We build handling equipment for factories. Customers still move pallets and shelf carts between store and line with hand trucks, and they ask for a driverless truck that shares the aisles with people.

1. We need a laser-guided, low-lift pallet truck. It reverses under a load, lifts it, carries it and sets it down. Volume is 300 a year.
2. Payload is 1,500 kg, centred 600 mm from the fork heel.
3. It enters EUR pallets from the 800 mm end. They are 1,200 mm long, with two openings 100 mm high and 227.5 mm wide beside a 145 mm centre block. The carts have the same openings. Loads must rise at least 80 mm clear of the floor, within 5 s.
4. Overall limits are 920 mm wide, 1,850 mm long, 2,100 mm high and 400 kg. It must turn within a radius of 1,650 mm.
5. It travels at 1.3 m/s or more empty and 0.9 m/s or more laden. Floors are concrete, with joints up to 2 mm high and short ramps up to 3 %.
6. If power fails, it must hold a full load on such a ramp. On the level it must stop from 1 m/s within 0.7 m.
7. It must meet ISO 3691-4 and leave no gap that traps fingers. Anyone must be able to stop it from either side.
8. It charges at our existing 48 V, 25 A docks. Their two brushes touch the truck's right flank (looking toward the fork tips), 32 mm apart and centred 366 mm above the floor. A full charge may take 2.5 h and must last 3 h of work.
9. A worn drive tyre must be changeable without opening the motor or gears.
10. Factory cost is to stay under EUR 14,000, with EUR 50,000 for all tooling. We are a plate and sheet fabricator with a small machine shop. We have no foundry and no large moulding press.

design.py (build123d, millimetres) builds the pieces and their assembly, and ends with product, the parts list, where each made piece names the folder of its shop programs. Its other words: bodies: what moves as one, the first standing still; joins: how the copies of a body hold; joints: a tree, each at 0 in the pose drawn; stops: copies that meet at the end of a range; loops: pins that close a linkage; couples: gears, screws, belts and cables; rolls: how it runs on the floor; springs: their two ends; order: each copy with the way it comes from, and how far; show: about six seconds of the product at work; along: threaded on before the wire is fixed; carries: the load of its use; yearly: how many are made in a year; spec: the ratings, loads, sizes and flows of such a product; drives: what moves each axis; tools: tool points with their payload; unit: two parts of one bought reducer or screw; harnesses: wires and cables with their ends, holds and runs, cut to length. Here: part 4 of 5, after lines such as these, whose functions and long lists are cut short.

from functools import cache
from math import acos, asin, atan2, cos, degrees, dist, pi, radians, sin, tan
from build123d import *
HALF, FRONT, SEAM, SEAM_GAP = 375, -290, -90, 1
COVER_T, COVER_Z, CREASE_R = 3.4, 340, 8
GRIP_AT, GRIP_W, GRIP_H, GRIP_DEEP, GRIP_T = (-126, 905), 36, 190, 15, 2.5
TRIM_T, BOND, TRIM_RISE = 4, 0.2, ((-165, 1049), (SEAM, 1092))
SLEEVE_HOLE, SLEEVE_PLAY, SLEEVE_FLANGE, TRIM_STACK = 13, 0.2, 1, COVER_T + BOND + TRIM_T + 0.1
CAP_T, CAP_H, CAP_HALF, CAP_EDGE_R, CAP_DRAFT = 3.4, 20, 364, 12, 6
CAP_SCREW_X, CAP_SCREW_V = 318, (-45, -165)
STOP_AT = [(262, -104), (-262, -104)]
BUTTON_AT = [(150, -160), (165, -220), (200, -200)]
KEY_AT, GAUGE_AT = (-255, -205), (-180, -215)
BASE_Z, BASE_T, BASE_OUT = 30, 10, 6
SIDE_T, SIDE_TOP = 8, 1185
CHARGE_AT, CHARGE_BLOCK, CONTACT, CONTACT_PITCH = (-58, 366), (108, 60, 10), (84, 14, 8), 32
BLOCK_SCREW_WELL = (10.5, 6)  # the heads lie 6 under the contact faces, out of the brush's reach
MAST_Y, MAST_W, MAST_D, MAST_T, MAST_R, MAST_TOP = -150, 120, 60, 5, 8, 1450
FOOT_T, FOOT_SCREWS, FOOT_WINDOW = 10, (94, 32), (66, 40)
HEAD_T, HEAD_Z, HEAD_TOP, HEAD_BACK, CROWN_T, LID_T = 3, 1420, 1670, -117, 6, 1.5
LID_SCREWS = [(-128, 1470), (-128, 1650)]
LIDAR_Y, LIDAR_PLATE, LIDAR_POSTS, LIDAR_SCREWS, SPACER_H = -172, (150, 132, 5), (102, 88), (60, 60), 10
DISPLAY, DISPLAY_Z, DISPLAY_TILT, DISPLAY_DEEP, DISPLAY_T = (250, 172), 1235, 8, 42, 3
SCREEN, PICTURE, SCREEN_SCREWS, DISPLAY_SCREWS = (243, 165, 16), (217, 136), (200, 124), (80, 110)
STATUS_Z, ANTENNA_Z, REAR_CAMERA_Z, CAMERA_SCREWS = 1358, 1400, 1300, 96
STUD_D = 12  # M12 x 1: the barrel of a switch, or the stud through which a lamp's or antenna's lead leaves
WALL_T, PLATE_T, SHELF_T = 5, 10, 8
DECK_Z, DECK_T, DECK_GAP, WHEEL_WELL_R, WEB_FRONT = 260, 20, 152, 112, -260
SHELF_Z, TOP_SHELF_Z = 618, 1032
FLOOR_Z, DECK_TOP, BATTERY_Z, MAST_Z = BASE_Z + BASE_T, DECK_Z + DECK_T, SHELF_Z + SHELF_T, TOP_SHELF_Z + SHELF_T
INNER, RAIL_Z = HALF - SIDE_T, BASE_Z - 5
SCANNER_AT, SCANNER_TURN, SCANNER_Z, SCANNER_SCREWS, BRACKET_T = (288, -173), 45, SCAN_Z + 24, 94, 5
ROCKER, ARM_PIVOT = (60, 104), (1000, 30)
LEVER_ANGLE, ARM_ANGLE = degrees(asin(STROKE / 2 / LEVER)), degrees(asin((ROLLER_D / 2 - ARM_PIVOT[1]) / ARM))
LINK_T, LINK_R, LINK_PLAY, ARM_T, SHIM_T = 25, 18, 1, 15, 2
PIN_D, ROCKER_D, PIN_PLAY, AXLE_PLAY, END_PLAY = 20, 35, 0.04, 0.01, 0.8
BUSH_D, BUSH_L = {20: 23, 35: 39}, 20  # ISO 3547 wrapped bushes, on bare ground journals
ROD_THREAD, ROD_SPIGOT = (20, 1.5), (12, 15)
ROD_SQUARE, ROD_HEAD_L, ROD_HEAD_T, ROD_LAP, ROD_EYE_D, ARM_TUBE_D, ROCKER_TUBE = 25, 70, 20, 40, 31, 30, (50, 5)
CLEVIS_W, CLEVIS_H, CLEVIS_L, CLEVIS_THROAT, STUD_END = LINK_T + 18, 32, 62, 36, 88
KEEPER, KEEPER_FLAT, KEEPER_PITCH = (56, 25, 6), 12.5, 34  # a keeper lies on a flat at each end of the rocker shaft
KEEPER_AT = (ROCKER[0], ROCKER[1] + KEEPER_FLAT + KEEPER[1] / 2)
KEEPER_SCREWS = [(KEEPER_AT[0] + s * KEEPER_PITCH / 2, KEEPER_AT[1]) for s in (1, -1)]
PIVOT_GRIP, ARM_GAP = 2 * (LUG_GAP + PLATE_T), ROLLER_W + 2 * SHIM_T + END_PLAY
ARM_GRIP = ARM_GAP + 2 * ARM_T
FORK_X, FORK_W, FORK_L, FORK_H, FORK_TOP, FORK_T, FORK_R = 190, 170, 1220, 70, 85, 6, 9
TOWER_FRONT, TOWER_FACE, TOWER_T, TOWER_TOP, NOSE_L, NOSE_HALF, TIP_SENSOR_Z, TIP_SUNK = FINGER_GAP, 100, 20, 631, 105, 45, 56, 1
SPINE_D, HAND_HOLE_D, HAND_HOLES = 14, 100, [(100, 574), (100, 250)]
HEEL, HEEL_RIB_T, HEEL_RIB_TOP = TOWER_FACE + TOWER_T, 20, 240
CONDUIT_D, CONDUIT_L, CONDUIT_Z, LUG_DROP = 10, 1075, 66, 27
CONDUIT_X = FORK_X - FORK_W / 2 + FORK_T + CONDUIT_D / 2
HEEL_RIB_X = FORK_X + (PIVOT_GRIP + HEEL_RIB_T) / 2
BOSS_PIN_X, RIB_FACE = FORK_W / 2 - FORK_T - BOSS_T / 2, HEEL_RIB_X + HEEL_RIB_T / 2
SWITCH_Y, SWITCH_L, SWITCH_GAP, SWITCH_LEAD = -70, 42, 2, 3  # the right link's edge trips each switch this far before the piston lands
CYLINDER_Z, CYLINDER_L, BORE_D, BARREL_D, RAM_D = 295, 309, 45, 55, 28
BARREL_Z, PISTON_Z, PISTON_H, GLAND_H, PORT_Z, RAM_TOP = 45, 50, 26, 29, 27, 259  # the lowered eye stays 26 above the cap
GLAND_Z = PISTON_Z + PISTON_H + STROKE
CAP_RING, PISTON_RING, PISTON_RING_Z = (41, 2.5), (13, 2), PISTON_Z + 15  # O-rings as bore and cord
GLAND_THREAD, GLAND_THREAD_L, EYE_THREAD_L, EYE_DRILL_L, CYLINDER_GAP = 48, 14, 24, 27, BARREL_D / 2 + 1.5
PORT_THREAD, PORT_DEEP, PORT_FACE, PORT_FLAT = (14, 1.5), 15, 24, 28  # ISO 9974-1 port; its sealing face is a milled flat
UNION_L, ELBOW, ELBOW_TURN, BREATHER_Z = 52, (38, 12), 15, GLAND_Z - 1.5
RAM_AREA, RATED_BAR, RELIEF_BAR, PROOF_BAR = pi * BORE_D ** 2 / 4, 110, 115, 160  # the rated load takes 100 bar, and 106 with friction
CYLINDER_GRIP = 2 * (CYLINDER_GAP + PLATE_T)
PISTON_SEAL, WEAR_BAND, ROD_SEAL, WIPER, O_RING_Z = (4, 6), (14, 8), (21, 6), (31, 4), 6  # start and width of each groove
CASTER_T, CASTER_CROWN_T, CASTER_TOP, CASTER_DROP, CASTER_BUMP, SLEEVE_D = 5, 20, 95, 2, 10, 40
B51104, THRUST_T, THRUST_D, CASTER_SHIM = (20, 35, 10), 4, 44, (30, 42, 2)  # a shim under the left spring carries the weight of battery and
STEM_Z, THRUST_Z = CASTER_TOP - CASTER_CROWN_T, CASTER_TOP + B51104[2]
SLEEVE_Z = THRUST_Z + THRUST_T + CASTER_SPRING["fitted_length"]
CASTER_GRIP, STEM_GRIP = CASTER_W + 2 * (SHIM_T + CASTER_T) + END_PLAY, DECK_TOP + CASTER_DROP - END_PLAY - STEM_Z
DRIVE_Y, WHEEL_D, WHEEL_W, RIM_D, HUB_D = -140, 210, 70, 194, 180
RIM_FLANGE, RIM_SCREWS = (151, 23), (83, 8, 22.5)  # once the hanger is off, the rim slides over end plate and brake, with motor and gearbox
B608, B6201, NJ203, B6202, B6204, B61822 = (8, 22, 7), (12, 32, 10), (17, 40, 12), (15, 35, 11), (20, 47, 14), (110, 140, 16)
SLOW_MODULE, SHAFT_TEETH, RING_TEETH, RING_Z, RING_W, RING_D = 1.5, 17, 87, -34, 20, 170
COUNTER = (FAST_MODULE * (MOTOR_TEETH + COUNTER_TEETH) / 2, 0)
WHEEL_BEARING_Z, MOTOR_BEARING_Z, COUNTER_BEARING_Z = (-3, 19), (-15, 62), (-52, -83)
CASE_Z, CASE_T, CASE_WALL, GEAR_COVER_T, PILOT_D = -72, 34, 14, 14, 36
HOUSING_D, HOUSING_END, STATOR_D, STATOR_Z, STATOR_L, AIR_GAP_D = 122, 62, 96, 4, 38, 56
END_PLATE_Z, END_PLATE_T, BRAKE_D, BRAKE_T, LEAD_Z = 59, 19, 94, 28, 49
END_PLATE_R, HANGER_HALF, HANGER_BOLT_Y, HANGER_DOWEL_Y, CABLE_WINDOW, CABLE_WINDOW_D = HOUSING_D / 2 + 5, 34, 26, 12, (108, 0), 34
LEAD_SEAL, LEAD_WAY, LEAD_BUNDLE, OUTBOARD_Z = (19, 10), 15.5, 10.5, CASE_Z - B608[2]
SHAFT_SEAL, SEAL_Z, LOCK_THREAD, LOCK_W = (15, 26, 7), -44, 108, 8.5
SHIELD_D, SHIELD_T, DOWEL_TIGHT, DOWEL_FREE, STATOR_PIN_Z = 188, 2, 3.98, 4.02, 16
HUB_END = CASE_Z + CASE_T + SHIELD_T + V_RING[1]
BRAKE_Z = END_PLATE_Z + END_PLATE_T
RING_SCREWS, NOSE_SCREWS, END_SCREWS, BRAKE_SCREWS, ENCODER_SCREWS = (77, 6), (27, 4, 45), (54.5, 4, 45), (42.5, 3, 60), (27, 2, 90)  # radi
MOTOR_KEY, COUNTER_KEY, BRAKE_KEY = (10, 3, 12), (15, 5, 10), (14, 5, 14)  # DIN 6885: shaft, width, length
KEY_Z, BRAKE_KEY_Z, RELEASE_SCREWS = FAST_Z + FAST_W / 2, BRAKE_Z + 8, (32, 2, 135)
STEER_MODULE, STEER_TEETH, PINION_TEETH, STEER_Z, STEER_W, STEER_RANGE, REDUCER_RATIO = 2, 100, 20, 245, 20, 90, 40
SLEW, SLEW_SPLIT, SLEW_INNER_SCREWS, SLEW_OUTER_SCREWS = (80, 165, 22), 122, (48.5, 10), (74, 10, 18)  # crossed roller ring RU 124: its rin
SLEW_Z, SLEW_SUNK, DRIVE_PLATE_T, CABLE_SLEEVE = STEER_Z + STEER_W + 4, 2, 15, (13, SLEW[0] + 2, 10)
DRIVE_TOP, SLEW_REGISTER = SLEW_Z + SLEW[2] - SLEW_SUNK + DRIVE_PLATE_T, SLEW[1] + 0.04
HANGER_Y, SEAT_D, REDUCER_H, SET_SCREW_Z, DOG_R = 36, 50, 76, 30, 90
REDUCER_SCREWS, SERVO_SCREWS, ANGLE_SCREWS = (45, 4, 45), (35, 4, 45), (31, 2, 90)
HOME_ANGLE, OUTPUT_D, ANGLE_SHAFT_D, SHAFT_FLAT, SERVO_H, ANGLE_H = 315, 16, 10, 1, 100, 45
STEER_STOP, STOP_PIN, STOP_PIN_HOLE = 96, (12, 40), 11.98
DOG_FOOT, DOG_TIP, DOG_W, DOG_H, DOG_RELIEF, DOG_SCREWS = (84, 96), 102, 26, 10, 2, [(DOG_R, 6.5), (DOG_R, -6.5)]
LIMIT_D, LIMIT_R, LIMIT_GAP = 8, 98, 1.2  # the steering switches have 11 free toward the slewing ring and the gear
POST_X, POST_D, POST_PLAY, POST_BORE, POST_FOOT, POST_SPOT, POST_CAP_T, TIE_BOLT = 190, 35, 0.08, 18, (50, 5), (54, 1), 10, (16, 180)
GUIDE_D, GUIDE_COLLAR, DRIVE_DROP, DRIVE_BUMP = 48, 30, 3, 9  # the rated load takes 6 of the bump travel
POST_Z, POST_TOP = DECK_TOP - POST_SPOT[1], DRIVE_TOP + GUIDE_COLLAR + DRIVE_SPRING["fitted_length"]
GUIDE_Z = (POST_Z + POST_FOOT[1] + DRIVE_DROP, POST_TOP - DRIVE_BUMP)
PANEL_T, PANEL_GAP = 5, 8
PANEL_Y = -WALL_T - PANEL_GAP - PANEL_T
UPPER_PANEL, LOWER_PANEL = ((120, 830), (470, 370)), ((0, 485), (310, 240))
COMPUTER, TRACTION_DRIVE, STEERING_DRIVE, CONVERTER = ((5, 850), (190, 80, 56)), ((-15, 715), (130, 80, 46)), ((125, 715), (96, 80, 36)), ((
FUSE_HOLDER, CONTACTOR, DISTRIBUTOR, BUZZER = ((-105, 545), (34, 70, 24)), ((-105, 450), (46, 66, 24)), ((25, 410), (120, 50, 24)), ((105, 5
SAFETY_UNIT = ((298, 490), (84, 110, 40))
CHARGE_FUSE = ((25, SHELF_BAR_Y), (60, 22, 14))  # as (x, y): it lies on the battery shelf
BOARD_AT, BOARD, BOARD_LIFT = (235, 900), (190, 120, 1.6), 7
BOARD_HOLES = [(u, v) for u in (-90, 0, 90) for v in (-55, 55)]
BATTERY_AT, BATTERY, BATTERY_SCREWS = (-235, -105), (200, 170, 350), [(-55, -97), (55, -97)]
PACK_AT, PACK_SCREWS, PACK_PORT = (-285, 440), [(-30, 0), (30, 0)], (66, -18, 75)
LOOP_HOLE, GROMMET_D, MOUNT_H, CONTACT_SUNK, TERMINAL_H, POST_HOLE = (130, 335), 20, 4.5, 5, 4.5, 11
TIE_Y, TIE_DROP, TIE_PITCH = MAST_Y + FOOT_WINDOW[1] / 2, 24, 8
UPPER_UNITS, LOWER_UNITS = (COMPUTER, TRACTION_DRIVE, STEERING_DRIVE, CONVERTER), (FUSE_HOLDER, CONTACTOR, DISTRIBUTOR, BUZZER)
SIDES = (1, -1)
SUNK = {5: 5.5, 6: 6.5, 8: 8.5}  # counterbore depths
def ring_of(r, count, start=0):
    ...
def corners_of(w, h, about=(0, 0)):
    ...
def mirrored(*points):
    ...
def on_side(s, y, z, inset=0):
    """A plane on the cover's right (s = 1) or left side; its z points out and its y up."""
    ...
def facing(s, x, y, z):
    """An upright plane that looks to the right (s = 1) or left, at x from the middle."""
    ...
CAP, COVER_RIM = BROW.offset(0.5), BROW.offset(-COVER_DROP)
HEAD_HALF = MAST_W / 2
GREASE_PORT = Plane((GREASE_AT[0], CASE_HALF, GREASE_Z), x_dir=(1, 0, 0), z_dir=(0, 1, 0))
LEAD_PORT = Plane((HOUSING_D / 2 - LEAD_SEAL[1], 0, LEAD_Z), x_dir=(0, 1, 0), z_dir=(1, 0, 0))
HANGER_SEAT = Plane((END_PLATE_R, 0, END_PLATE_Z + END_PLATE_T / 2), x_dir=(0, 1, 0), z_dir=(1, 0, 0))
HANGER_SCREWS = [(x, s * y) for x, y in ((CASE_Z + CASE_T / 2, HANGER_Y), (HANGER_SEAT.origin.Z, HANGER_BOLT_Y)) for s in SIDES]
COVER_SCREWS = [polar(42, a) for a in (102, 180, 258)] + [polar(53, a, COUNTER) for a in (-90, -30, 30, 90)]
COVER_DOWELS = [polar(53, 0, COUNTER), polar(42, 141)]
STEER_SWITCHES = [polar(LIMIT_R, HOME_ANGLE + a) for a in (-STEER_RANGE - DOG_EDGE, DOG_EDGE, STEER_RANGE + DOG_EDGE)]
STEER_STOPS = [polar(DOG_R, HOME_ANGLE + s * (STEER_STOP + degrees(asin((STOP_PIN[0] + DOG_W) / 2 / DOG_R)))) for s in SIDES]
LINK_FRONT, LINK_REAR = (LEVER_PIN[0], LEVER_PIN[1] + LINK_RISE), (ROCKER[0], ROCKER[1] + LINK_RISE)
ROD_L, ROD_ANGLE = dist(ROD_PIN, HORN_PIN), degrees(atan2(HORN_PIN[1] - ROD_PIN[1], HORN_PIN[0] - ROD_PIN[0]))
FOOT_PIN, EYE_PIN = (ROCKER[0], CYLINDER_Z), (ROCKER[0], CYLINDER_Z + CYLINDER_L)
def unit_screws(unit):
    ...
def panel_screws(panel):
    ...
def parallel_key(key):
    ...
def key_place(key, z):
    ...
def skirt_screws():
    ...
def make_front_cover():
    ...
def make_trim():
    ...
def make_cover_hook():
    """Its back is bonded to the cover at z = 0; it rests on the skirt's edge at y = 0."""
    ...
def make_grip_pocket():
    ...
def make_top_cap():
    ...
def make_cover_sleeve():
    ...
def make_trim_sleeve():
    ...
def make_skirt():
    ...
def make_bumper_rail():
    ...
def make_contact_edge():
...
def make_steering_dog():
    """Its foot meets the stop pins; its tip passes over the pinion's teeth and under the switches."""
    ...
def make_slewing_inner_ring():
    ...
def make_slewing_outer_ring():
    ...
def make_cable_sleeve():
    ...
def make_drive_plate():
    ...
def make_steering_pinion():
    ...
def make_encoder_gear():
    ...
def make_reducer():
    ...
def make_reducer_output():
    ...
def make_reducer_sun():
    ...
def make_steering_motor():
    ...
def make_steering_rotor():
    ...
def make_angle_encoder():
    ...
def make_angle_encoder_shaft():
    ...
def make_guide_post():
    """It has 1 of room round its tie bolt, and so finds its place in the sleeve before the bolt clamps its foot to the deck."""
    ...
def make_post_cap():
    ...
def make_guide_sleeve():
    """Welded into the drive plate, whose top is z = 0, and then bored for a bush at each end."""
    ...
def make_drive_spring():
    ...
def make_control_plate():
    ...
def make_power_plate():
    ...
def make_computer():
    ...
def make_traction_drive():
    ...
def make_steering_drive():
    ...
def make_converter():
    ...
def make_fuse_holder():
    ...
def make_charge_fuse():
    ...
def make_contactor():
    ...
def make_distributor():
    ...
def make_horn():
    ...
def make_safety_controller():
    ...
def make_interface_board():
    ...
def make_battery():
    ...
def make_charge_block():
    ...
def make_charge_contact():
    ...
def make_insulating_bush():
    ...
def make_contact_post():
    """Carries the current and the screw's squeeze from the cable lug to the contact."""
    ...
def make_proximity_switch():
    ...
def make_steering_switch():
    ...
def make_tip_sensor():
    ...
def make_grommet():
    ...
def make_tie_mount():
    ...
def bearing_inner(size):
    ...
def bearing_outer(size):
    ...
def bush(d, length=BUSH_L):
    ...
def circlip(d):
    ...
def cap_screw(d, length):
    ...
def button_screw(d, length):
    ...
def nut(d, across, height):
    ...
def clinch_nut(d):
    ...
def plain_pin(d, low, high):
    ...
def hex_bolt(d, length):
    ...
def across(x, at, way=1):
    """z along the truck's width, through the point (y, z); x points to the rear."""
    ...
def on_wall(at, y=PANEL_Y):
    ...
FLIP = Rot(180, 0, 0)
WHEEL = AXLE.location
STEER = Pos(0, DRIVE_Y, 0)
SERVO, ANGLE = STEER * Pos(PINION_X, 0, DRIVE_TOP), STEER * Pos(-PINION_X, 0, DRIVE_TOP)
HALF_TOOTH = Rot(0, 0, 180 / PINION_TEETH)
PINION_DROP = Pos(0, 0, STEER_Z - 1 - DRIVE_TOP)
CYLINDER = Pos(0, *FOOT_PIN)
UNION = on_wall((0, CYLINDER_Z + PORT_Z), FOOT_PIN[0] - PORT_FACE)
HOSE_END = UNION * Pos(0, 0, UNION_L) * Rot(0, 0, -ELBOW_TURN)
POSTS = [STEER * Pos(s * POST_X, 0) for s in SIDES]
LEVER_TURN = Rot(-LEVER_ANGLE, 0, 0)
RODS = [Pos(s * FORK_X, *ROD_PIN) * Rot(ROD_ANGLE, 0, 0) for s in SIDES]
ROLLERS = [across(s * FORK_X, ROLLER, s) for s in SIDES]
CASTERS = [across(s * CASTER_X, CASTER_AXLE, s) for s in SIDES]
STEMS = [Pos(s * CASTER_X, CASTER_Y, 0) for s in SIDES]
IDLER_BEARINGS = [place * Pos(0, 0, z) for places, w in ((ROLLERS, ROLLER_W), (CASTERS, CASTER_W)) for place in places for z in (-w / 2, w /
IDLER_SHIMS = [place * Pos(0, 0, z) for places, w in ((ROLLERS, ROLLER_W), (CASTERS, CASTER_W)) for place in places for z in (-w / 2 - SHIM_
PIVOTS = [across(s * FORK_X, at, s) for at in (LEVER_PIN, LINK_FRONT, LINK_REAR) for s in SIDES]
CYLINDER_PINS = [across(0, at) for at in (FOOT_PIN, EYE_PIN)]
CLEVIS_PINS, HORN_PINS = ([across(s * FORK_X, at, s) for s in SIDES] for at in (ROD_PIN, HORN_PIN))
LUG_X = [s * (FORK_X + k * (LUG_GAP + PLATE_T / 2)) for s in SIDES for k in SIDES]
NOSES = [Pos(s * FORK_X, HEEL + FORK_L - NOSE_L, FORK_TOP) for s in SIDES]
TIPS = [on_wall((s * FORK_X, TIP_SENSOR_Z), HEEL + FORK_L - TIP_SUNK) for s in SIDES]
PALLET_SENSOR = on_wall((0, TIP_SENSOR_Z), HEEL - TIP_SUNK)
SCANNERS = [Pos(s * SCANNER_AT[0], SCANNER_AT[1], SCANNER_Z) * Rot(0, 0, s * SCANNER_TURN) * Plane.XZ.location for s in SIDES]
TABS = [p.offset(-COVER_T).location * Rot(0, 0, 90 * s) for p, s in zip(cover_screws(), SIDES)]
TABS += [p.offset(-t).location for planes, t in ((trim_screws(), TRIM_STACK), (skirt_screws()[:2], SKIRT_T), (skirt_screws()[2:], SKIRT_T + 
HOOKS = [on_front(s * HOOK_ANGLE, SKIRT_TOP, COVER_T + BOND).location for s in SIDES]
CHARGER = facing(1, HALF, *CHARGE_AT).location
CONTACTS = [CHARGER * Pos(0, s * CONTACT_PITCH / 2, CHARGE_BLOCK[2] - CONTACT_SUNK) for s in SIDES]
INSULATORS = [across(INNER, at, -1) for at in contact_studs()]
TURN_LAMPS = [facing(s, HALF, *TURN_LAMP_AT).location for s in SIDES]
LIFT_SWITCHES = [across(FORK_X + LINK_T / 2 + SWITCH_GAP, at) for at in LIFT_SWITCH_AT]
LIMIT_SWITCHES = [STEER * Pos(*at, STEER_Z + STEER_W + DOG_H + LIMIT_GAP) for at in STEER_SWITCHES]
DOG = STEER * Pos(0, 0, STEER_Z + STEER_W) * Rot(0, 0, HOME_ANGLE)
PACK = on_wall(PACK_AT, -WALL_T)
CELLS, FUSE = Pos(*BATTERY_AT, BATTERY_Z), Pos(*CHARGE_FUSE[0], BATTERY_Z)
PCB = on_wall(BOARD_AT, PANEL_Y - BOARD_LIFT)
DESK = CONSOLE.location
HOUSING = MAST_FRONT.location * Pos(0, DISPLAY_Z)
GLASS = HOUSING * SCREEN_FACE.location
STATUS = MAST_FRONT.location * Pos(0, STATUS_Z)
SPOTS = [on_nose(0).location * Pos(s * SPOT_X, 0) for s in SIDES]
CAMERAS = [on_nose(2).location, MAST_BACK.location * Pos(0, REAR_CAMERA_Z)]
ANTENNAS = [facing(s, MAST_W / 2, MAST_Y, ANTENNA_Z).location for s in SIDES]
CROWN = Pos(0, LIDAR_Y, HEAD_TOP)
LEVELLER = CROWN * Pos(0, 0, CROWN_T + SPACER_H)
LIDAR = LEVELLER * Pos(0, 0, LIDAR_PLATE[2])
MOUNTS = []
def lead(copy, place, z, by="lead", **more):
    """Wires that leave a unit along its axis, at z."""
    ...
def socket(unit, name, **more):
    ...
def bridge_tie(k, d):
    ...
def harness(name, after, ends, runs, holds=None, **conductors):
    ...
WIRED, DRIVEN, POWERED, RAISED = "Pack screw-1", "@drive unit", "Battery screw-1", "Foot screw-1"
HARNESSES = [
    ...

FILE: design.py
    *[harness(f"{copy} lead", RAISED, dict(plug=socket(COMPUTER, name), unit=lead(copy, place, z)), [["plug", 138, "foot", length, [7 * k - 24, MAST_Y + 8, MAST_Z], *way, "unit"]],
              dict(foot=bridge_tie(k, d)), cables=[{"kind": kind, "d": d, "from": "plug", "to": "unit", "amps": amps}])
      for k, (name, copy, place, z, length, way, kind, d, amps) in enumerate((
          ("left", "Antenna-2", ANTENNAS[1], -8, 417, [], "coax", 2.8, 0),
          ("lidar", "Lidar-1", LIDAR, 0, 692, [[-20, MAST_Y, MAST_TOP]], "Cat6", 5.2, 0),
          ("panel", "Touch panel-1", GLASS, -SCREEN[2], 286, [[0, MAST_Y - MAST_D / 2, DISPLAY_Z]], "Cat6", 5.2, 0),
          ("ahead", "Camera-1", CAMERAS[0], 0, 657, [[10, MAST_Y, MAST_TOP]], "USB cable", 4, 0.6),
          ("pallet", "Camera-2", CAMERAS[1], 0, 322, [], "USB cable", 4, 0.6),
          ("right", "Antenna-1", ANTENNAS[0], -8, 417, [], "coax", 2.8, 0)))],
]

if __name__ == "__main__":
    def copies(piece, places):
        return [place * piece for place in places]

    def pattern(base, places, z=0, turn=Rot()):
        return [base * Pos(*at, z) * turn for at in places]

    def lifted(places, z):
        return [place * Pos(0, 0, z) for place in places]

    SEAT = Rot(0, 90, 0)
    assembly = Compound(children=[
        Pos(0, 0, BASE_Z) * make_base_plate(),  # Base plate-1
        Pos() * make_back_wall(),  # Back wall-1
        Pos(HALF - SIDE_T / 2, 0, 0) * make_right_side_plate(),  # Right side plate-1
        Pos(SIDE_T / 2 - HALF, 0, 0) * make_left_side_plate(),  # Left side plate-1
        *copies(make_side_sill(), [Pos(s * (HALF - SIDE_T / 2), 0, 0) for s in SIDES]),  # Side sill
        Pos(0, 0, DECK_Z) * make_deck(),  # Deck-1
        Pos(0, 0, SHELF_Z) * make_battery_shelf(),  # Battery shelf-1
        Pos(0, 0, TOP_SHELF_Z) * make_top_shelf(),  # Top shelf-1
        *copies(make_lever_web(), [Pos(x, 0, 0) for x in LUG_X]),  # Lever web
        *copies(make_link_lug(), [Pos(x, 0, 0) for x in LUG_X[1:]]),  # Link lug
        Pos(LUG_X[0], 0, 0) * make_switch_lug(),  # Switch lug-1
        *copies(make_cylinder_rib(), [Pos(s * (CYLINDER_GAP + PLATE_T / 2), 0, 0) for s in SIDES]),  # Cylinder rib
        *copies(make_cover_tab(), TABS),  # Cover tab
        Pos(0, TIE_Y, TOP_SHELF_Z) * make_tie_plate(),  # Tie plate-1
        *copies(make_scanner_guard(), SCANNERS),  # Scanner guard
        *copies(make_cap_bracket(), [CAP.location * Pos(s * CAP_SCREW_X, 0) for s in SIDES]),  # Cap bracket
        *copies(clinch_nut(5), pattern(DESK, [(s * CAP_SCREW_X, v) for s in SIDES for v in CAP_SCREW_V], -CAP_T - 3, FLIP)),  # Bracket nut
        Pos(0, 0, RAIL_Z) * make_bumper_rail(),  # Bumper rail-1
        Pos(0, 0, RAIL_Z) * make_contact_edge(),  # Contact edge-1
        Pos() * make_skirt(),  # Skirt-1
        Pos() * make_front_cover(),  # Front cover-1
        Pos() * make_trim(),  # Trim-1
        *copies(make_cover_hook(), HOOKS),  # Cover hook
        *copies(make_grip_pocket(), [on_side(s, *GRIP_AT, COVER_T + BOND).location for s in SIDES]),  # Grip pocket
        *copies(make_cover_sleeve(), TABS[:2]),  # Cover sleeve
        *copies(make_trim_sleeve(), TABS[2:4]),  # Trim sleeve
        *copies(button_screw(8, 16), lifted(TABS[:2], COVER_T + SLEEVE_PLAY + SLEEVE_FLANGE)),  # Cover screw
        *copies(button_screw(8, 20), lifted(TABS[2:4], TRIM_STACK + SLEEVE_PLAY + SLEEVE_FLANGE)),  # Trim screw
        *copies(button_screw(8, 12), [p.location for p in skirt_screws()]),  # Skirt screw
        CAP.location * make_top_cap(),  # Top cap-1
        *copies(button_screw(5, 10), pattern(DESK, [(s * CAP_SCREW_X, v) for s in SIDES for v in CAP_SCREW_V])),  # Cap screw
        *copies(make_stop_button(), pattern(DESK, STOP_AT)),  # Stop button
        *copies(make_stop_collar(), pattern(DESK, STOP_AT)),  # Stop collar
        *copies(make_push_button(), pattern(DESK, BUTTON_AT)),  # Push button
        DESK * Pos(*KEY_AT) * make_key_switch(),  # Key switch-1
        *copies(nut(22, 26, 4), pattern(DESK, [*STOP_AT, *BUTTON_AT, KEY_AT], -CAP_T, FLIP)),  # Panel nut
        DESK * Pos(*GAUGE_AT) * make_battery_gauge(),  # Battery gauge-1

        Pos() * make_mast(),  # Mast-1
        Pos(0, MAST_Y, MAST_Z) * make_mast_foot(),  # Mast foot-1
        *copies(cap_screw(8, 16), pattern(Pos(0, MAST_Y, 0), corners_of(*FOOT_SCREWS), TOP_SHELF_Z, FLIP)),  # Foot screw
        *copies(make_head_cheek(), [Pos(s * (HEAD_HALF + HEAD_T / 2), 0, 0) for s in SIDES]),  # Head cheek
        Pos() * make_head_front(),  # Head front-1
        *copies(clinch_nut(4), [across(s * HEAD_HALF, at, -s) for s in SIDES for at in LID_SCREWS] + pattern(CAMERAS[0], mirrored((CAMERA_SCREWS / 2, 0)), -2, FLIP)),  # Head nut
        CROWN * make_head_crown(),  # Head crown-1
        Pos() * make_head_lid(),  # Head lid-1
        *copies(button_screw(4, 8), [facing(s, HEAD_HALF + HEAD_T + LID_T, *at).location for s in SIDES for at in LID_SCREWS]),  # Lid screw
        *copies(tube(5.3, 10, SPACER_H), pattern(CROWN, corners_of(*LIDAR_POSTS), CROWN_T)),  # Spacer
        *copies(cap_screw(5, 20), pattern(LIDAR, corners_of(*LIDAR_POSTS))),  # Spacer screw
        LEVELLER * make_levelling_plate(),  # Levelling plate-1
        LIDAR * make_lidar(),  # Lidar-1
        LIDAR * make_lidar_window(),  # Lidar window-1
        *copies(cap_screw(5, 12), pattern(LEVELLER, corners_of(*LIDAR_SCREWS), 0, FLIP)),  # Lidar screw
        *copies(make_spot_lamp(), SPOTS),  # Spot lamp
        *copies(make_spot_lens(), SPOTS),  # Spot lens
        *copies(make_turn_lamp(), TURN_LAMPS),  # Turn lamp
        *copies(nut(STUD_D, 18, 6), lifted(SPOTS, -8) + lifted(TURN_LAMPS, -SIDE_T - 6)),  # Lamp nut
        STATUS * make_status_lamp(),  # Status lamp-1
        *copies(make_antenna(), ANTENNAS),  # Antenna
        *copies(make_camera(), CAMERAS),  # Camera
        *copies(button_screw(4, 8), [place * Pos(s * CAMERA_SCREWS / 2, 0, 3) for place in CAMERAS for s in SIDES]),  # Camera screw
        GLASS * make_display_housing(),  # Display housing-1
        *copies(button_screw(5, 8), pattern(HOUSING, corners_of(*DISPLAY_SCREWS), DISPLAY_T)),  # Display screw
        GLASS * make_touch_panel(),  # Touch panel-1
        GLASS * make_touch_glass(),  # Touch glass-1
        *copies(cap_screw(4, 10), pattern(GLASS, corners_of(*SCREEN_SCREWS), -SCREEN[2] - DISPLAY_T, FLIP)),  # Touch panel screw

        Pos(0, HEEL, 0) * make_tower_plate(),  # Tower plate-1
        *copies(make_tower_cheek(), [Pos(x, 0, 0) for x in LUG_X[::2]]),  # Tower cheek
        *copies(make_heel_rib(), [Pos(s * HEEL_RIB_X, 0, 0) for s in SIDES]),  # Heel rib
        Pos(0, 0, TOWER_TOP) * make_tower_top(),  # Tower top-1
        *copies(make_tower_lug(), [Pos(s * (CYLINDER_GAP + PLATE_T / 2), *EYE_PIN) for s in SIDES] + [Pos(x, *LINK_REAR) for x in LUG_X[1::2]]),  # Tower lug
        *copies(make_blanking_plug(), [on_wall(at, HEEL) for at in mirrored(*HAND_HOLES)]),  # Blanking plug
        *copies(make_fork(), [Pos(s * FORK_X, HEEL, 0) for s in SIDES]),  # Fork
        *copies(make_fork_nose(), NOSES),  # Fork nose
        *copies(make_nose_band(), NOSES),  # Nose band
        *copies(make_conduit(), [Pos(s * CONDUIT_X, HEEL, CONDUIT_Z) * Rot(-90, 0, 0) for s in SIDES]),  # Conduit
        *copies(make_pivot_boss(), [Pos(s * (FORK_X + k * BOSS_PIN_X), ARM_PIVOT[0], 0) for s in SIDES for k in SIDES]),  # Pivot boss
        *copies(make_tip_sensor(), TIPS),  # Tip sensor
        PALLET_SENSOR * make_tip_sensor(),  # Pallet sensor-1

        *copies(make_rocker_crank(), [Pos(s * FORK_X, *ROCKER) * LEVER_TURN for s in SIDES]),  # Rocker crank
        across(LINK_T / 2 - FORK_X, ROCKER) * make_rocker_tube(),  # Rocker tube-1
        across(0, ROCKER) * make_rocker_shaft(),  # Rocker shaft-1
        *copies(make_shaft_keeper(), [Pos(s * (RIB_FACE + KEEPER[2] / 2), *KEEPER_AT) for s in SIDES]),  # Shaft keeper
        *copies(cap_screw(6, 16), [across(s * (RIB_FACE + KEEPER[2]), at, s) for s in SIDES for at in KEEPER_SCREWS]),  # Keeper screw
        *copies(make_upper_link(), [Pos(s * FORK_X, *LINK_REAR) * LEVER_TURN for s in SIDES]),  # Upper link
        *copies(bush(ROCKER_D, LINK_T), [across(s * FORK_X - LINK_T / 2, ROCKER) for s in SIDES]),  # Rocker bush
        *copies(bush(PIN_D), lifted(PIVOTS + CYLINDER_PINS, -BUSH_L / 2)),  # Pivot bush
        *copies(make_pivot_pin(), lifted(PIVOTS, -PIVOT_GRIP / 2)),  # Pivot pin
        *copies(make_cylinder_pin(), lifted(CYLINDER_PINS, -CYLINDER_GRIP / 2)),  # Cylinder pin
        *copies(circlip(PIN_D), lifted(PIVOTS, PIVOT_GRIP / 2 + END_PLAY) + lifted(CYLINDER_PINS, CYLINDER_GRIP / 2 + END_PLAY)),  # Pivot circlip
        *copies(make_clevis(), RODS),  # Clevis
        *copies(nut(ROD_THREAD[0], 30, 10), [rod * Pos(0, CLEVIS_L, 0) * Rot(-90, 0, 0) for rod in RODS]),  # Lock nut
        *copies(make_rod_stud(), [rod * Pos(0, STUD_END, 0) * Rot(90, 0, 0) for rod in RODS]),  # Rod stud
        *copies(make_push_rod(), [rod * Pos(0, STUD_END, 0) * Rot(-90, 0, 0) for rod in RODS]),  # Push rod
        *copies(make_rod_head(), [rod * Pos(k * (ROD_SQUARE + ROD_HEAD_T) / 2, ROD_L, 0) for rod in RODS for k in SIDES]),  # Rod head
        *copies(make_rod_eye(), lifted(HORN_PINS, (1 - ARM_GAP) / 2)),  # Rod eye
        *copies(bush(PIN_D, LINK_T), lifted(CLEVIS_PINS, -LINK_T / 2)),  # Crank bush
        *copies(bush(PIN_D), lifted(HORN_PINS, (1 - ARM_GAP) / 2) + lifted(HORN_PINS, (ARM_GAP - 1) / 2 - BUSH_L)),  # Rod bush
        *copies(make_clevis_pin(), lifted(CLEVIS_PINS, -CLEVIS_W / 2)),  # Clevis pin
        *copies(make_grease_nipple(), lifted(CLEVIS_PINS, pin_end(PIN_D, CLEVIS_W) - CLEVIS_W / 2)),  # Grease nipple
        *copies(make_horn_pin(), lifted(HORN_PINS, -ARM_GRIP / 2)),  # Horn pin
        *copies(circlip(PIN_D), lifted(CLEVIS_PINS, CLEVIS_W / 2 + END_PLAY)),  # Rod circlip
        *copies(make_arm_plate(), [Pos(s * FORK_X + k * (ARM_GAP + ARM_T) / 2, *ARM_PIVOT) * Rot(ARM_ANGLE, 0, 0) for s in SIDES for k in SIDES]),  # Arm plate
        *copies(make_arm_tube(), [across(s * FORK_X - ARM_GAP / 2, ARM_PIVOT) for s in SIDES]),  # Arm tube
        *copies(bush(PIN_D), [across(s * FORK_X + k * ARM_GRIP / 2, ARM_PIVOT, -k) for s in SIDES for k in SIDES]),  # Arm bush
        *copies(make_arm_pin(), [across(s * FORK_X, ARM_PIVOT, s) for s in SIDES]),  # Arm pin
        *copies(plain_pin(6, 0, 20), [Pos(s * (FORK_X + BOSS_PIN_X), *ARM_PIVOT) for s in SIDES]),  # Roll pin
        *copies(make_roller_hub(), ROLLERS),  # Roller hub
        *copies(make_roller_tyre(), ROLLERS),  # Roller tyre
        *copies(make_roller_axle(), lifted(ROLLERS, -ARM_GRIP / 2)),  # Roller axle
        *copies(bearing_inner(B6204), IDLER_BEARINGS),  # Bearing 6204 inner
        *copies(bearing_outer(B6204), IDLER_BEARINGS),  # Bearing 6204 outer
        *copies(tube(20.1, 28, SHIM_T), IDLER_SHIMS),  # Axle washer
        *copies(circlip(PIN_D), lifted(ROLLERS, ARM_GRIP / 2 + END_PLAY) + lifted(CASTERS, CASTER_GRIP / 2 + END_PLAY) + lifted(STEMS, DECK_TOP + CASTER_DROP)),  # Axle circlip
        *copies(make_caster_hub(), CASTERS),  # Caster hub
        *copies(make_caster_tyre(), CASTERS),  # Caster tyre
        *copies(make_caster_axle(), lifted(CASTERS, -CASTER_GRIP / 2)),  # Caster axle
        *copies(make_caster_crown(), lifted(STEMS, CASTER_TOP)),  # Caster crown
        *copies(make_caster_cheek(), [stem * Pos(k * (CASTER_GRIP - CASTER_T) / 2, 0, CASTER_TOP) for stem in STEMS for k in SIDES]),  # Caster cheek
        *copies(make_caster_stem(), lifted(STEMS, STEM_Z)),  # Caster stem
        *copies(make_thrust_race(), lifted(STEMS, CASTER_TOP)),  # Bearing 51104 inner
        *copies(make_thrust_washer(), [place * FLIP for place in lifted(STEMS, THRUST_Z)]),  # Bearing 51104 outer
        *copies(make_pressure_plate(), lifted(STEMS, THRUST_Z)),  # Pressure plate
        STEMS[0] * Pos(0, 0, THRUST_Z + THRUST_T) * make_caster_spring(),  # Caster spring-1
        STEMS[1] * Pos(0, 0, THRUST_Z + THRUST_T) * tube(*CASTER_SHIM),  # Spring shim-1
        STEMS[1] * Pos(0, 0, THRUST_Z + THRUST_T + CASTER_SHIM[2]) * make_shimmed_spring(),  # Shimmed spring-1
        *copies(make_caster_sleeve(), lifted(STEMS, SLEEVE_Z)),  # Caster sleeve
        *copies(bush(PIN_D), lifted(STEMS, SLEEVE_Z) + lifted(STEMS, DECK_TOP - BUSH_L)),  # Stem bush

        CYLINDER * make_cylinder_base(),  # Cylinder base-1
        CYLINDER * Pos(0, 0, BARREL_Z) * make_barrel(),  # Barrel-1
        CYLINDER * Pos(0, 0, PISTON_Z) * make_piston(),  # Piston-1
        CYLINDER * Pos(0, 0, PISTON_Z + PISTON_SEAL[0]) * make_piston_seal(),  # Piston seal-1
        CYLINDER * Pos(0, 0, PISTON_Z + WEAR_BAND[0]) * make_wear_band(),  # Wear band-1
        CYLINDER * Pos(0, 0, PISTON_Z) * FLIP * nut(16, 24, 8),  # Piston nut-1
        CYLINDER * make_piston_rod(),  # Piston rod-1
        CYLINDER * Pos(0, 0, GLAND_Z) * make_cylinder_cap(),  # Cylinder cap-1
        CYLINDER * Pos(0, 0, GLAND_Z + O_RING_Z) * o_ring(*CAP_RING),  # O-ring-1
        CYLINDER * Pos(0, 0, PISTON_RING_Z) * o_ring(*PISTON_RING),  # Piston O-ring-1
        CYLINDER * Pos(0, 0, GLAND_Z + ROD_SEAL[0]) * make_rod_seal(),  # Rod seal-1
        CYLINDER * Pos(0, 0, GLAND_Z + WIPER[0]) * make_wiper(),  # Wiper-1
        Pos(0, *EYE_PIN) * make_cylinder_eye(),  # Cylinder eye-1
        UNION * make_hose_union(),  # Hose union-1
        HOSE_END * make_hose_elbow(),  # Hose elbow-1
        on_wall((0, CYLINDER_Z + BREATHER_Z), FOOT_PIN[0] - BARREL_D / 2) * make_breather(),  # Breather-1
        PACK * make_power_pack(),  # Power pack-1
        *copies(cap_screw(8, 16), pattern(PACK, PACK_SCREWS, -WALL_T, FLIP)),  # Pack screw

        WHEEL * make_drive_tyre(),  # Drive tyre-1
        WHEEL * make_drive_rim(),  # Drive rim-1
        *copies(cap_screw(6, 16), pattern(WHEEL, ring_of(*RIM_SCREWS), WHEEL_W / 2 - SUNK[6])),  # Rim screw
        WHEEL * make_drive_hub(),  # Drive hub-1
        WHEEL * make_ring_gear(),  # Ring gear-1
        WHEEL * Pos(0, 0, HUB_END) * make_v_ring(),  # V-ring-1
        *copies(cap_screw(6, 25), pattern(WHEEL, ring_of(*RING_SCREWS), RING_Z + SUNK[6], FLIP)),  # Ring screw
        *copies(bearing_inner(B61822), [WHEEL * Pos(0, 0, z) for z in WHEEL_BEARING_Z]),  # Bearing 61822 inner
        *copies(bearing_outer(B61822), [WHEEL * Pos(0, 0, z) for z in WHEEL_BEARING_Z]),  # Bearing 61822 outer
        WHEEL * Pos(0, 0, WHEEL_BEARING_Z[0] + B61822[2]) * make_bearing_spacer(),  # Bearing spacer-1
        WHEEL * Pos(0, 0, WHEEL_BEARING_Z[0]) * FLIP * make_bearing_nut(),  # Bearing nut-1
        WHEEL * make_motor_housing(),  # Motor housing-1
        WHEEL * make_stator(),  # Traction stator-1
        WHEEL * LEAD_PORT.location * make_lead_seal(),  # Lead seal-1
        WHEEL * Pos(STATOR_D / 2 - 1.5, 0, STATOR_PIN_Z) * SEAT * plain_pin(4, 0, 8),  # Stator pin-1
        WHEEL * Pos(0, 0, STATOR_Z) * make_rotor(),  # Traction rotor-1
        WHEEL * make_motor_shaft(),  # Motor shaft-1
        *copies(bearing_inner(B6202), [WHEEL * Pos(0, 0, z) for z in MOTOR_BEARING_Z]),  # Bearing 6202 inner
        *copies(bearing_outer(B6202), [WHEEL * Pos(0, 0, z) for z in MOTOR_BEARING_Z]),  # Bearing 6202 outer
        WHEEL * Pos(0, 0, SEAL_Z) * make_shaft_seal(),  # Shaft seal-1
        WHEEL * key_place(MOTOR_KEY, KEY_Z) * parallel_key(MOTOR_KEY),  # Motor key-1
        WHEEL * key_place(BRAKE_KEY, BRAKE_KEY_Z) * parallel_key(BRAKE_KEY),  # Brake key-1
        WHEEL * make_motor_pinion(),  # Motor pinion-1
        WHEEL * Pos(0, 0, OUTBOARD_Z) * bearing_inner(B608),  # Bearing 608 inner-1
        WHEEL * Pos(0, 0, OUTBOARD_Z) * bearing_outer(B608),  # Bearing 608 outer-1
        WHEEL * Pos(*COUNTER) * make_counter_gear(),  # Counter gear-1
        WHEEL * Pos(*COUNTER) * make_countershaft(),  # Countershaft-1
        WHEEL * Pos(*COUNTER) * key_place(COUNTER_KEY, KEY_Z) * parallel_key(COUNTER_KEY),  # Counter key-1
        WHEEL * Pos(*COUNTER, COUNTER_BEARING_Z[0]) * bearing_inner(NJ203),  # Bearing NJ203 inner-1
        WHEEL * Pos(*COUNTER, COUNTER_BEARING_Z[0]) * bearing_outer(NJ203),  # Bearing NJ203 outer-1
        WHEEL * Pos(*COUNTER, COUNTER_BEARING_Z[1]) * bearing_inner(B6201),  # Bearing 6201 inner-1
        WHEEL * Pos(*COUNTER, COUNTER_BEARING_Z[1]) * bearing_outer(B6201),  # Bearing 6201 outer-1
        WHEEL * make_gear_shield(),  # Gear shield-1
        WHEEL * make_gear_case(),  # Gear case-1
        WHEEL * GREASE_PORT.location * make_grease_nipple(),  # Grease nipple-3
        *copies(cap_screw(6, 20), pattern(WHEEL, ring_of(*NOSE_SCREWS), CASE_Z + CASE_T - CASE_WALL + SUNK[6], FLIP)),  # Nose screw
        WHEEL * make_gear_cover(),  # Gear cover-1
        *copies(plain_pin(4, 0, 16), pattern(WHEEL, COVER_DOWELS, CASE_Z - 8) + pattern(WHEEL * HANGER_SEAT.location, mirrored((HANGER_DOWEL_Y, 0)), -8)),  # Dowel
        *copies(cap_screw(5, 25), pattern(WHEEL, COVER_SCREWS, CASE_Z - GEAR_COVER_T, FLIP)),  # Gear cover screw
        WHEEL * make_end_plate(),  # End plate-1
        WHEEL * make_hanger(),  # Hanger-1
        *copies(cap_screw(6, 30), pattern(WHEEL, ring_of(*END_SCREWS), BRAKE_Z)),  # End screw
        WHEEL * Pos(0, 0, BRAKE_Z) * make_brake(),  # Brake-1
        WHEEL * Pos(0, 0, BRAKE_Z) * make_brake_disc(),  # Brake disc-1
        *copies(cap_screw(4, 40), pattern(WHEEL, ring_of(*BRAKE_SCREWS), BRAKE_Z + BRAKE_T)),  # Brake screw
        WHEEL * Pos(0, 0, BRAKE_Z + BRAKE_T) * make_motor_encoder(),  # Motor encoder-1
        WHEEL * Pos(0, 0, BRAKE_Z + BRAKE_T + 1) * make_encoder_hub(),  # Encoder hub-1
        *copies(cap_screw(4, 10), pattern(WHEEL, ring_of(*ENCODER_SCREWS), BRAKE_Z + BRAKE_T + 3) + pattern(ANGLE, ring_of(*ANGLE_SCREWS), 3)),  # Encoder screw

        STEER * Pos(0, 0, STEER_Z) * make_steering_gear(),  # Steering gear-1
        *copies(cap_screw(8, 30), pattern(STEER, HANGER_SCREWS[:2], STEER_Z + STEER_W - SUNK[8])),  # Hanger screw
        *copies(cap_screw(8, 100), pattern(STEER, HANGER_SCREWS[2:], STEER_Z + STEER_W - SUNK[8])),  # Long hanger screw
        DOG * make_steering_dog(),  # Steering dog-1
        *copies(cap_screw(5, 12), pattern(DOG, DOG_SCREWS, DOG_H - SUNK[5])),  # Dog screw
        STEER * Pos(0, 0, SLEW_Z) * make_slewing_inner_ring(),  # Slewing inner ring-1
        STEER * Pos(0, 0, SLEW_Z) * make_slewing_outer_ring(),  # Slewing outer ring-1
        *copies(cap_screw(5, 25), pattern(STEER, ring_of(*SLEW_INNER_SCREWS), SLEW_Z + SLEW[2] - SUNK[5]) + pattern(STEER, ring_of(*SLEW_OUTER_SCREWS), SLEW_Z + SUNK[5], FLIP)),  # Slewing screw
        STEER * Pos(0, 0, SLEW_Z + 4) * make_cable_sleeve(),  # Cable sleeve-1

        STEER * Pos(0, 0, DRIVE_TOP) * make_drive_plate(),  # Drive plate-1
        *copies(plain_pin(STOP_PIN[0], 0, STOP_PIN[1]), pattern(STEER, STEER_STOPS, STEER_Z + STEER_W + 1)),  # Stop pin
        SERVO * make_reducer(),  # Reducer-1
        SERVO * HALF_TOOTH * make_reducer_output(),  # Reducer output-1
        SERVO * make_reducer_sun(),  # Reducer sun-1
        SERVO * Pos(0, 0, REDUCER_H) * make_steering_motor(),  # Steering motor-1
        SERVO * Pos(0, 0, REDUCER_H) * make_steering_rotor(),  # Steering rotor-1
        *copies(cap_screw(5, 20), pattern(SERVO, ring_of(*REDUCER_SCREWS), 8) + pattern(SERVO, ring_of(*SERVO_SCREWS), REDUCER_H + 8)),  # Servo screw
        SERVO * HALF_TOOTH * PINION_DROP * make_steering_pinion(),  # Steering pinion-1
        ANGLE * make_angle_encoder(),  # Angle encoder-1
        ANGLE * make_angle_encoder_shaft(),  # Angle encoder shaft-1
        ANGLE * HALF_TOOTH * PINION_DROP * make_encoder_gear(),  # Encoder gear-1
        SERVO * HALF_TOOTH * PINION_DROP * Pos(0.01 - OUTPUT_D / 2 - 8, 0, SET_SCREW_Z) * Rot(0, -90, 0) * plain_pin(5, -8, 0),  # Set screw-1
        ANGLE * HALF_TOOTH * PINION_DROP * Pos(0.01 + SHAFT_FLAT - ANGLE_SHAFT_D / 2 - 10, 0, SET_SCREW_Z) * Rot(0, -90, 0) * plain_pin(4, -10, 0),  # Encoder set screw-1
        *copies(make_proximity_switch(), LIFT_SWITCHES),  # Proximity switch
        *copies(make_steering_switch(), LIMIT_SWITCHES),  # Steering switch
        *copies(nut(LIMIT_D, 13, 4), pattern(STEER, STEER_SWITCHES, DRIVE_TOP)),  # Switch nut
        *copies(nut(STUD_D, 17, 4), lifted(TIPS, WALL_T - TIP_SUNK) + lifted(LIFT_SWITCHES, LINK_PLAY + PLATE_T - SWITCH_GAP)),  # Sensor nut
        PALLET_SENSOR * Pos(0, 0, TOWER_T - TIP_SUNK) * nut(STUD_D, 17, 4),  # Sensor nut-5
        *copies(make_guide_sleeve(), lifted(POSTS, DRIVE_TOP)),  # Guide sleeve
        *copies(bush(POST_D), lifted(POSTS, GUIDE_Z[0]) + lifted(POSTS, GUIDE_Z[1] - BUSH_L)),  # Guide bush
        *copies(make_drive_spring(), lifted(POSTS, DRIVE_TOP + GUIDE_COLLAR)),  # Drive spring
        *copies(make_guide_post(), lifted(POSTS, POST_Z)),  # Guide post
        *copies(make_post_cap(), lifted(POSTS, POST_TOP)),  # Post cap
        *copies(hex_bolt(*TIE_BOLT), lifted(POSTS, POST_TOP + POST_CAP_T)),  # Tie bolt

        on_wall(UPPER_PANEL[0]) * make_control_plate(),  # Control plate-1
        on_wall(LOWER_PANEL[0]) * make_power_plate(),  # Power plate-1
        *copies(tube(5.3, 10, PANEL_GAP), [on_wall(at, -WALL_T) for p in (UPPER_PANEL, LOWER_PANEL) for at in panel_screws(p)]),  # Plate spacer
        *copies(cap_screw(5, 18), [on_wall(at) for p in (UPPER_PANEL, LOWER_PANEL) for at in panel_screws(p)]),  # Plate screw
        on_wall(COMPUTER[0]) * make_computer(),  # Computer-1
        on_wall(TRACTION_DRIVE[0]) * make_traction_drive(),  # Traction drive-1
        on_wall(STEERING_DRIVE[0]) * make_steering_drive(),  # Steering drive-1
        on_wall(CONVERTER[0]) * make_converter(),  # Converter-1
        on_wall(FUSE_HOLDER[0]) * make_fuse_holder(),  # Fuse holder-1
        on_wall(CONTACTOR[0]) * make_contactor(),  # Contactor-1
        on_wall(DISTRIBUTOR[0]) * make_distributor(),  # Distributor-1
        on_wall(BUZZER[0]) * make_horn(),  # Horn-1
        *copies(cap_screw(4, 8), [on_wall(at, PANEL_Y - 3) for unit in UPPER_UNITS + LOWER_UNITS for at in unit_screws(unit)]),  # Unit screw
        on_wall(SAFETY_UNIT[0], -WALL_T) * make_safety_controller(),  # Safety controller-1
        *copies(cap_screw(4, 8), [on_wall(at, -WALL_T - 3) for at in unit_screws(SAFETY_UNIT)]),  # Controller screw
        *copies(tube(3, 4.2, BOARD_LIFT + PANEL_T), pattern(PCB, BOARD_HOLES, -BOARD_LIFT - PANEL_T)),  # Standoff
        PCB * make_interface_board(),  # Interface board-1
        *copies(cap_screw(3, 6), pattern(PCB, BOARD_HOLES, BOARD[2])),  # Board screw
        CELLS * make_battery(),  # Battery-1
        *copies(cap_screw(8, 12), pattern(CELLS, BATTERY_SCREWS, 4)),  # Battery screw
        FUSE * make_charge_fuse(),  # Charge fuse-1
        *copies(cap_screw(4, 10), pattern(Pos(), unit_screws(CHARGE_FUSE), BATTERY_Z + 3)),  # Fuse screw
        *copies(make_scanner(), SCANNERS),  # Scanner
        *copies(cap_screw(5, 10), [place * Pos(s * SCANNER_SCREWS / 2, 0, 5) for place in SCANNERS for s in SIDES]),  # Scanner screw
        CHARGER * make_charge_block(),  # Charge block-1
        *copies(button_screw(5, 12), [facing(1, HALF + CHARGE_BLOCK[2] - BLOCK_SCREW_WELL[1], *at).location for at in charge_screws()]),  # Block screw
        *copies(make_charge_contact(), CONTACTS),  # Charge contact
        *copies(make_insulating_bush(), INSULATORS),  # Insulating bush
        *copies(make_contact_post(), INSULATORS),  # Contact post
        *copies(cap_screw(6, 25), lifted(INSULATORS, TERMINAL_H)),  # Contact screw
        on_wall(LOOP_HOLE, 0) * make_grommet(),  # Grommet-1
        *copies(make_tie_mount(), [place for place, _ in MOUNTS]),  # Tie mount
    ])


# ---------------------------------------------------------------- product

def named(piece, *numbers):
    return [f"{piece}-{n}" for n in numbers]


def run_of(piece, last, first=1):
    return named(piece, *range(first, last + 1))


def singles(*pieces, n=1):
    return [f"{piece}-{n}" for piece in pieces]


def pair(piece, n):
    return named(piece, 2 * n - 1, 2 * n)


def made(material, finish, *pieces, **more):
    return {piece: {"folder": piece.lower().replace(" ", "_"), "material": material, "finish": finish, **more} for piece in pieces}


def bought(name, finish, grams, **more):
    return {"bought": name, "finish": finish, "grams": grams, **more}


def thread(d, pitch, start, end, male=False, at=((0, 0),)):
    return [{"male": male, "d": d, "pitch": pitch, "from": [*p, start], "to": [*p, end]} for p in at]


def joined(how, host, guests):
    return [[guest, host, how] for guest in guests]


def put(what, way=None, travel=60):
    step = {"put": [what] if isinstance(what, str) else what}
    return {**step, "from": list(way), "travel": travel} if way else step


def each(names, way, travel=60):
    return [put(name, way, travel) for name in names]


def group(name, steps, way=None, travel=60, path=None):
    return [{"group": name, "steps": steps}, {"put": ["@" + name], "path": path} if path else put("@" + name, way, travel)]


def bearing(size, n=1):
    return singles(f"Bearing {size} inner", f"Bearing {size} outer", n=n)


def hinge(name, on, moves, at, axis, span=None, **more):
    return {"name": name, "type": "hinge", "on": on, "moves": moves, "at": list(at), "axis": list(axis), **({"range": span} if span else {}), **more}


HANDS = ((1, 1, "right"), (2, -1, "left"))
S355, S235, ALLOY, ALUMINIUM = "structural steel S355", "mild steel S235", "alloy steel 42CrMo4", "aluminium 6061-T6"
BLACK, SILVER = "#141416 paint", "#9c9d9b paint"
UPPER_SCREWS, UNIT_SCREWS = (sum(len(unit_screws(unit)) for unit in units) for units in (UPPER_UNITS, UPPER_UNITS + LOWER_UNITS))
MOTOR = "frameless servo motor 96 x 38, 48 V 850 W, 3000 rpm, 2.7 N m, 8.1 N m peak"
SERVO_NAME = "servo motor with encoder, 60 flange, 48 V 200 W, 3000 rpm, 0.64 N m"
REDUCER_NAME = "planetary reducer 40:1, size 60, 32 N m"
SLEW_NAME = "sealed crossed roller slewing bearing RU 124, 80 x 165 x 22"
BRAKE_NAME = "thin spring-applied brake 8 N m with two release screws, 94 x 28, 24 V 20 W"  # 1657 N at the tyre, 9 % of the laden weight
LIDAR_NAME = "360 degree navigation lidar, 30 m, 24 V 10 W, with Ethernet and supply leads"
PANEL_NAME = "10 inch touch panel, 24 V 8 W, with Ethernet and supply leads"
SPOT_NAME = "blue LED warning spot 24 V 6 W"
STOP_NAME = "emergency stop button 22 mm, two NC contacts, turn to release"
NECK = thread(22, 1, 0, -16, True)

PIECES = {
    **made(S355, BLACK, "Base plate", "Back wall", "Right side plate", "Left side plate", "Battery shelf", "Top shelf", "Lever web", "Link lug", "Cylinder rib", "Cover tab",
           "Tower plate", "Tower cheek", "Heel rib", "Tower top", "Tower lug", "Switch lug", "Fork", "Fork nose", "Nose band", "Pivot boss", "Rocker crank", "Rocker tube", "Upper link",
           "Push rod", "Rod head", "Rod eye", "Arm plate", "Arm tube", "Drive plate", "Cylinder base", "Side sill", "Guide sleeve"),
    **made(S355, BLACK, "Deck", threads=thread(TIE_BOLT[0], 2, DECK_T - POST_SPOT[1], 0, at=mirrored((POST_X, DRIVE_Y)))),
    **made(S235, BLACK, "Scanner guard", "Tie plate", "Cap bracket", "Bumper rail", "Skirt", "Mast", "Mast foot", "Head cheek", "Head front", "Head crown", "Head lid", "Conduit"),
    **made("ABS", SILVER, "Front cover", "Grip pocket"),
    **made("ABS", "#1e2024 plastic", "Display housing", "Cover hook"),
    **made("ABS", "#e2571e paint", "Trim"),
    **made("ABS", "#1e2024 paint", "Top cap"),
    **made("aluminium 5052-H32", BLACK, "Levelling plate"),
    **made("aluminium 5052-H32", "aluminium", "Control plate", "Power plate"),
    **made(ALLOY, "steel", "Pivot pin", "Cylinder pin", "Clevis pin", "Horn pin", "Roller axle", "Caster axle", "Caster stem", "Arm pin"),
    **made("steel C45", "zinc steel", "Clevis", threads=[{"male": False, "d": ROD_THREAD[0], "pitch": ROD_THREAD[1], "from": [0, CLEVIS_L, 0], "to": [0, CLEVIS_THROAT, 0]}]),
    **made(S355, BLACK, "Rod stud", threads=thread(*ROD_THREAD, STUD_END - CLEVIS_THROAT - 4, 10, True)),
    **made(S355, "steel", "Roller hub", "Caster hub", "Drive hub", "Drive rim", "Bearing spacer"),
    **made(S355, "zinc steel", "Caster crown", "Caster cheek", "Post cap", "Shaft keeper"),
    **made("TPU", "#8a3b1c rubber", "Roller tyre", "Caster tyre", "Drive tyre"),
    **made("phosphor bronze", "bronze", "Pressure plate"),
    **made("spring steel", "blackened steel", "Caster spring", "Shimmed spring", "Drive spring"),
    **made("steel C45", "blackened steel", "Caster sleeve", "Steering gear", "Steering dog"),
    **made("steel C45", "steel", "Piston", "Rocker shaft"),
    **made(S355, BLACK, "Barrel", threads=thread(GLAND_THREAD, 1.5, GLAND_Z + GLAND_H - BARREL_Z, GLAND_Z + GLAND_H - BARREL_Z - GLAND_THREAD_L)),
    **made("cast iron", "blackened steel", "Cylinder cap", threads=thread(GLAND_THREAD, 1.5, GLAND_H - 13, GLAND_H - 3, True)),
    **made("steel C45", "chrome", "Piston rod", threads=thread(16, 2, PISTON_Z - 10, PISTON_Z + 1, True) + thread(16, 2, RAM_TOP + 20, RAM_TOP + 4, True)),
    **made("steel C45", "zinc steel", "Cylinder eye", threads=thread(16, 2, RAM_TOP - CYLINDER_L, RAM_TOP - CYLINDER_L + EYE_THREAD_L)),
    **made(ALLOY, "steel", "Ring gear", "Motor shaft", "Countershaft", "Steering pinion"),
    **made("case-hardening steel 16MnCr5", "steel", "Motor pinion", "Counter gear"),
    **made("steel C45", "chrome", "Guide post"),
    **made(ALUMINIUM, "aluminium", "Gear case", "Gear cover", "End plate", "Hanger"),
    **made(ALUMINIUM, "aluminium", "Motor housing", threads=thread(LOCK_THREAD, 1.5, RING_Z + RING_W + 2, WHEEL_BEARING_Z[0] - 2, True)),
    **made(S355, "blackened steel", "Bearing nut", threads=thread(LOCK_THREAD, 1.5, 0, LOCK_W)),
    **made("acetal (POM)", "white plastic", "Encoder gear", "Insulating bush"),
    **made("acetal (POM)", "black plastic", "Charge block"),
    **made("brass C360", "nickel", "Charge contact", "Contact post"),
    **made("free-cutting steel 11SMnPb30", "blackened steel", "Cover sleeve", "Trim sleeve"),
    **made("rubber NBR", "black rubber", "Cable sleeve"),
    **made("galvanised steel DX51D", "zinc steel", "Gear shield"),
    **made("FR4", "green plastic", "Interface board"),
    "Contact edge": bought("self-adhesive safety contact edge 40 x 22, 8.2 kOhm", "black rubber", 700, material="rubber EPDM"),
    "Stop button": bought(STOP_NAME, "red plastic", 50, threads=NECK), "Stop collar": bought(STOP_NAME, "#d8b62a plastic", 10),
    "Push button": bought("stainless push button 22 mm, one NO contact, 24 V", "stainless steel", 35, threads=NECK),
    "Key switch": bought("key switch 22 mm, 60 V 3 A", "chrome", 55, threads=NECK),
    "Battery gauge": bought("snap-in battery gauge 52 mm, 24 V", "grey plastic", 60),
    "Panel nut": bought("panel nut M22 x 1", "zinc steel", 6, threads=thread(22, 1, 0, 4)),
    "Lidar": bought(LIDAR_NAME, "#55585c paint", 720, threads=thread(5, 0.8, 0, 10, at=corners_of(*LIDAR_SCREWS))), "Lidar window": bought(LIDAR_NAME, "#7a1f26 plastic", 80),
    "Spot lamp": bought(SPOT_NAME, BLACK, 240, threads=thread(STUD_D, 1, 0, -12, True)), "Spot lens": bought(SPOT_NAME, "#3a36e8 plastic", 30),
    "Turn lamp": bought("LED turn lamp 24 V 2 W", "white plastic", 60, threads=thread(STUD_D, 1, 0, -16, True)),
    "Status lamp": bought("three-colour LED status lamp 24 V 3 W", "white plastic", 80, threads=thread(STUD_D, 1, 0, -8, True)),
    "Antenna": bought("hinged WLAN antenna with lead", "white plastic", 70, threads=thread(STUD_D, 1, 0, -8, True)),
    "Camera": bought("depth camera, USB, 5 V 3 W", "#2a2c30 paint", 90),
    "Touch panel": bought(PANEL_NAME, "#1e2024 plastic", 690, threads=thread(4, 0.7, -SCREEN[2], 9 - SCREEN[2], at=corners_of(*SCREEN_SCREWS))),
    "Touch glass": bought(PANEL_NAME, "#6b665f plastic", 110),
    "Scanner": bought("safety laser scanner, 270 degrees, four field sets on two input pairs, 24 V 4 W", "#1a1a1c plastic", 670),
    "Tip sensor": bought("photoelectric sensor M12 x 1, PNP, 24 V", "nickel", 30, threads=thread(STUD_D, 1, 0, SWITCH_L - 4, True)),
    "Pallet sensor": bought("photoelectric sensor M12 x 1, background suppression at 30 mm, PNP, 24 V", "nickel", 30, threads=thread(STUD_D, 1, 0, SWITCH_L - 4, True)),
    "Steering switch": bought("flush inductive proximity sensor M8 x 1, PNP, 24 V, 2 mm", "nickel", 18, threads=thread(LIMIT_D, 1, 0, SWITCH_L - 4, True)),
    "Proximity switch": bought("flush inductive proximity sensor M12 x 1, PNP, 24 V, 4 mm", "nickel", 30, threads=thread(STUD_D, 1, 0, SWITCH_L - 4, True)),
    "Power pack": bought(f"hydraulic power pack 48 V 800 W, 3 l/min, relief valve set and sealed at {RELIEF_BAR} bar, with start contactor, pressure switch, check, throttle and lowering valves",
                         "#3a3d42 paint", 8000, threads=thread(8, 1.25, 0, 16, at=PACK_SCREWS)),
    "Hose union": bought("long straight hydraulic union M14 x 1.5 with ISO 9974-2 face seal", "zinc steel", 105,
                         threads=thread(*PORT_THREAD, 0, -12, True) + thread(*PORT_THREAD, UNION_L - 10, UNION_L, True)),
    "Hose elbow": bought("90 degree hose fitting DN6 with swivel nut M14 x 1.5", "zinc steel", 45, threads=thread(*PORT_THREAD, -8, 0)),
    "Breather": bought("sintered bronze breather M5", "bronze", 2, threads=thread(5, 0.8, 0, -4, True)),
    "Grease nipple": bought("DIN 71412 grease nipple M6", "zinc steel", 3, threads=thread(6, 1, 0, -5.5, True)),
    "Lead seal": bought("M25 cable gland sealing insert 10.5 x 20.5 x 10", "black rubber", 3, material="rubber NBR"),
    "V-ring": bought("V-ring seal VL-170, stretched on from its free bore of 153", "black rubber", 16, material="rubber NBR"),
    "Blanking plug": bought("snap-in blanking plug 100", "black plastic", 22, material="LDPE"),
    "Piston seal": bought("piston seal 45 x 37 x 5", "blue rubber", 3, material="rubber NBR"), "Rod seal": bought("rod seal 28 x 36 x 5", "blue rubber", 2, material="rubber NBR"),
    "Wiper": bought("wiper 28 x 36 x 4/7", "black rubber", 2, material="rubber NBR"), "Shaft seal": bought("radial lip seal 15 x 26 x 7", "black rubber", 4, material="rubber NBR"),
    "Wear band": bought("split wear band 45 x 42 x 8", "brown plastic", 3, material="PTFE", flexible=True),
    "O-ring": {"bought": "ORING 41x2.5"}, "Piston O-ring": {"bought": "ORING 13x2"},
    "Traction stator": bought(MOTOR, "copper", 1650), "Traction rotor": bought(MOTOR, "steel", 580),
    "Brake": bought(BRAKE_NAME, "zinc steel", 1050, threads=thread(4, 0.7, BRAKE_T, BRAKE_T - 9, at=ring_of(*ENCODER_SCREWS))), "Brake disc": bought(BRAKE_NAME, "steel", 130),
    "Motor encoder": bought("hollow-shaft encoder, 17 bit, RS-485, 5 V", "black plastic", 60), "Encoder hub": bought("hollow-shaft encoder, 17 bit, RS-485, 5 V", "brass", 15),
    "Slewing inner ring": bought(SLEW_NAME, "steel", 1100), "Slewing outer ring": bought(SLEW_NAME, "steel", 1500),
    "Reducer": bought(REDUCER_NAME, "aluminium", 900, threads=thread(5, 0.8, REDUCER_H, REDUCER_H - 15, at=ring_of(*SERVO_SCREWS))),
    "Reducer output": bought(REDUCER_NAME, "steel", 260), "Reducer sun": bought(REDUCER_NAME, "steel", 110),
    "Steering motor": bought(SERVO_NAME, BLACK, 850), "Steering rotor": bought(SERVO_NAME, "steel", 300),
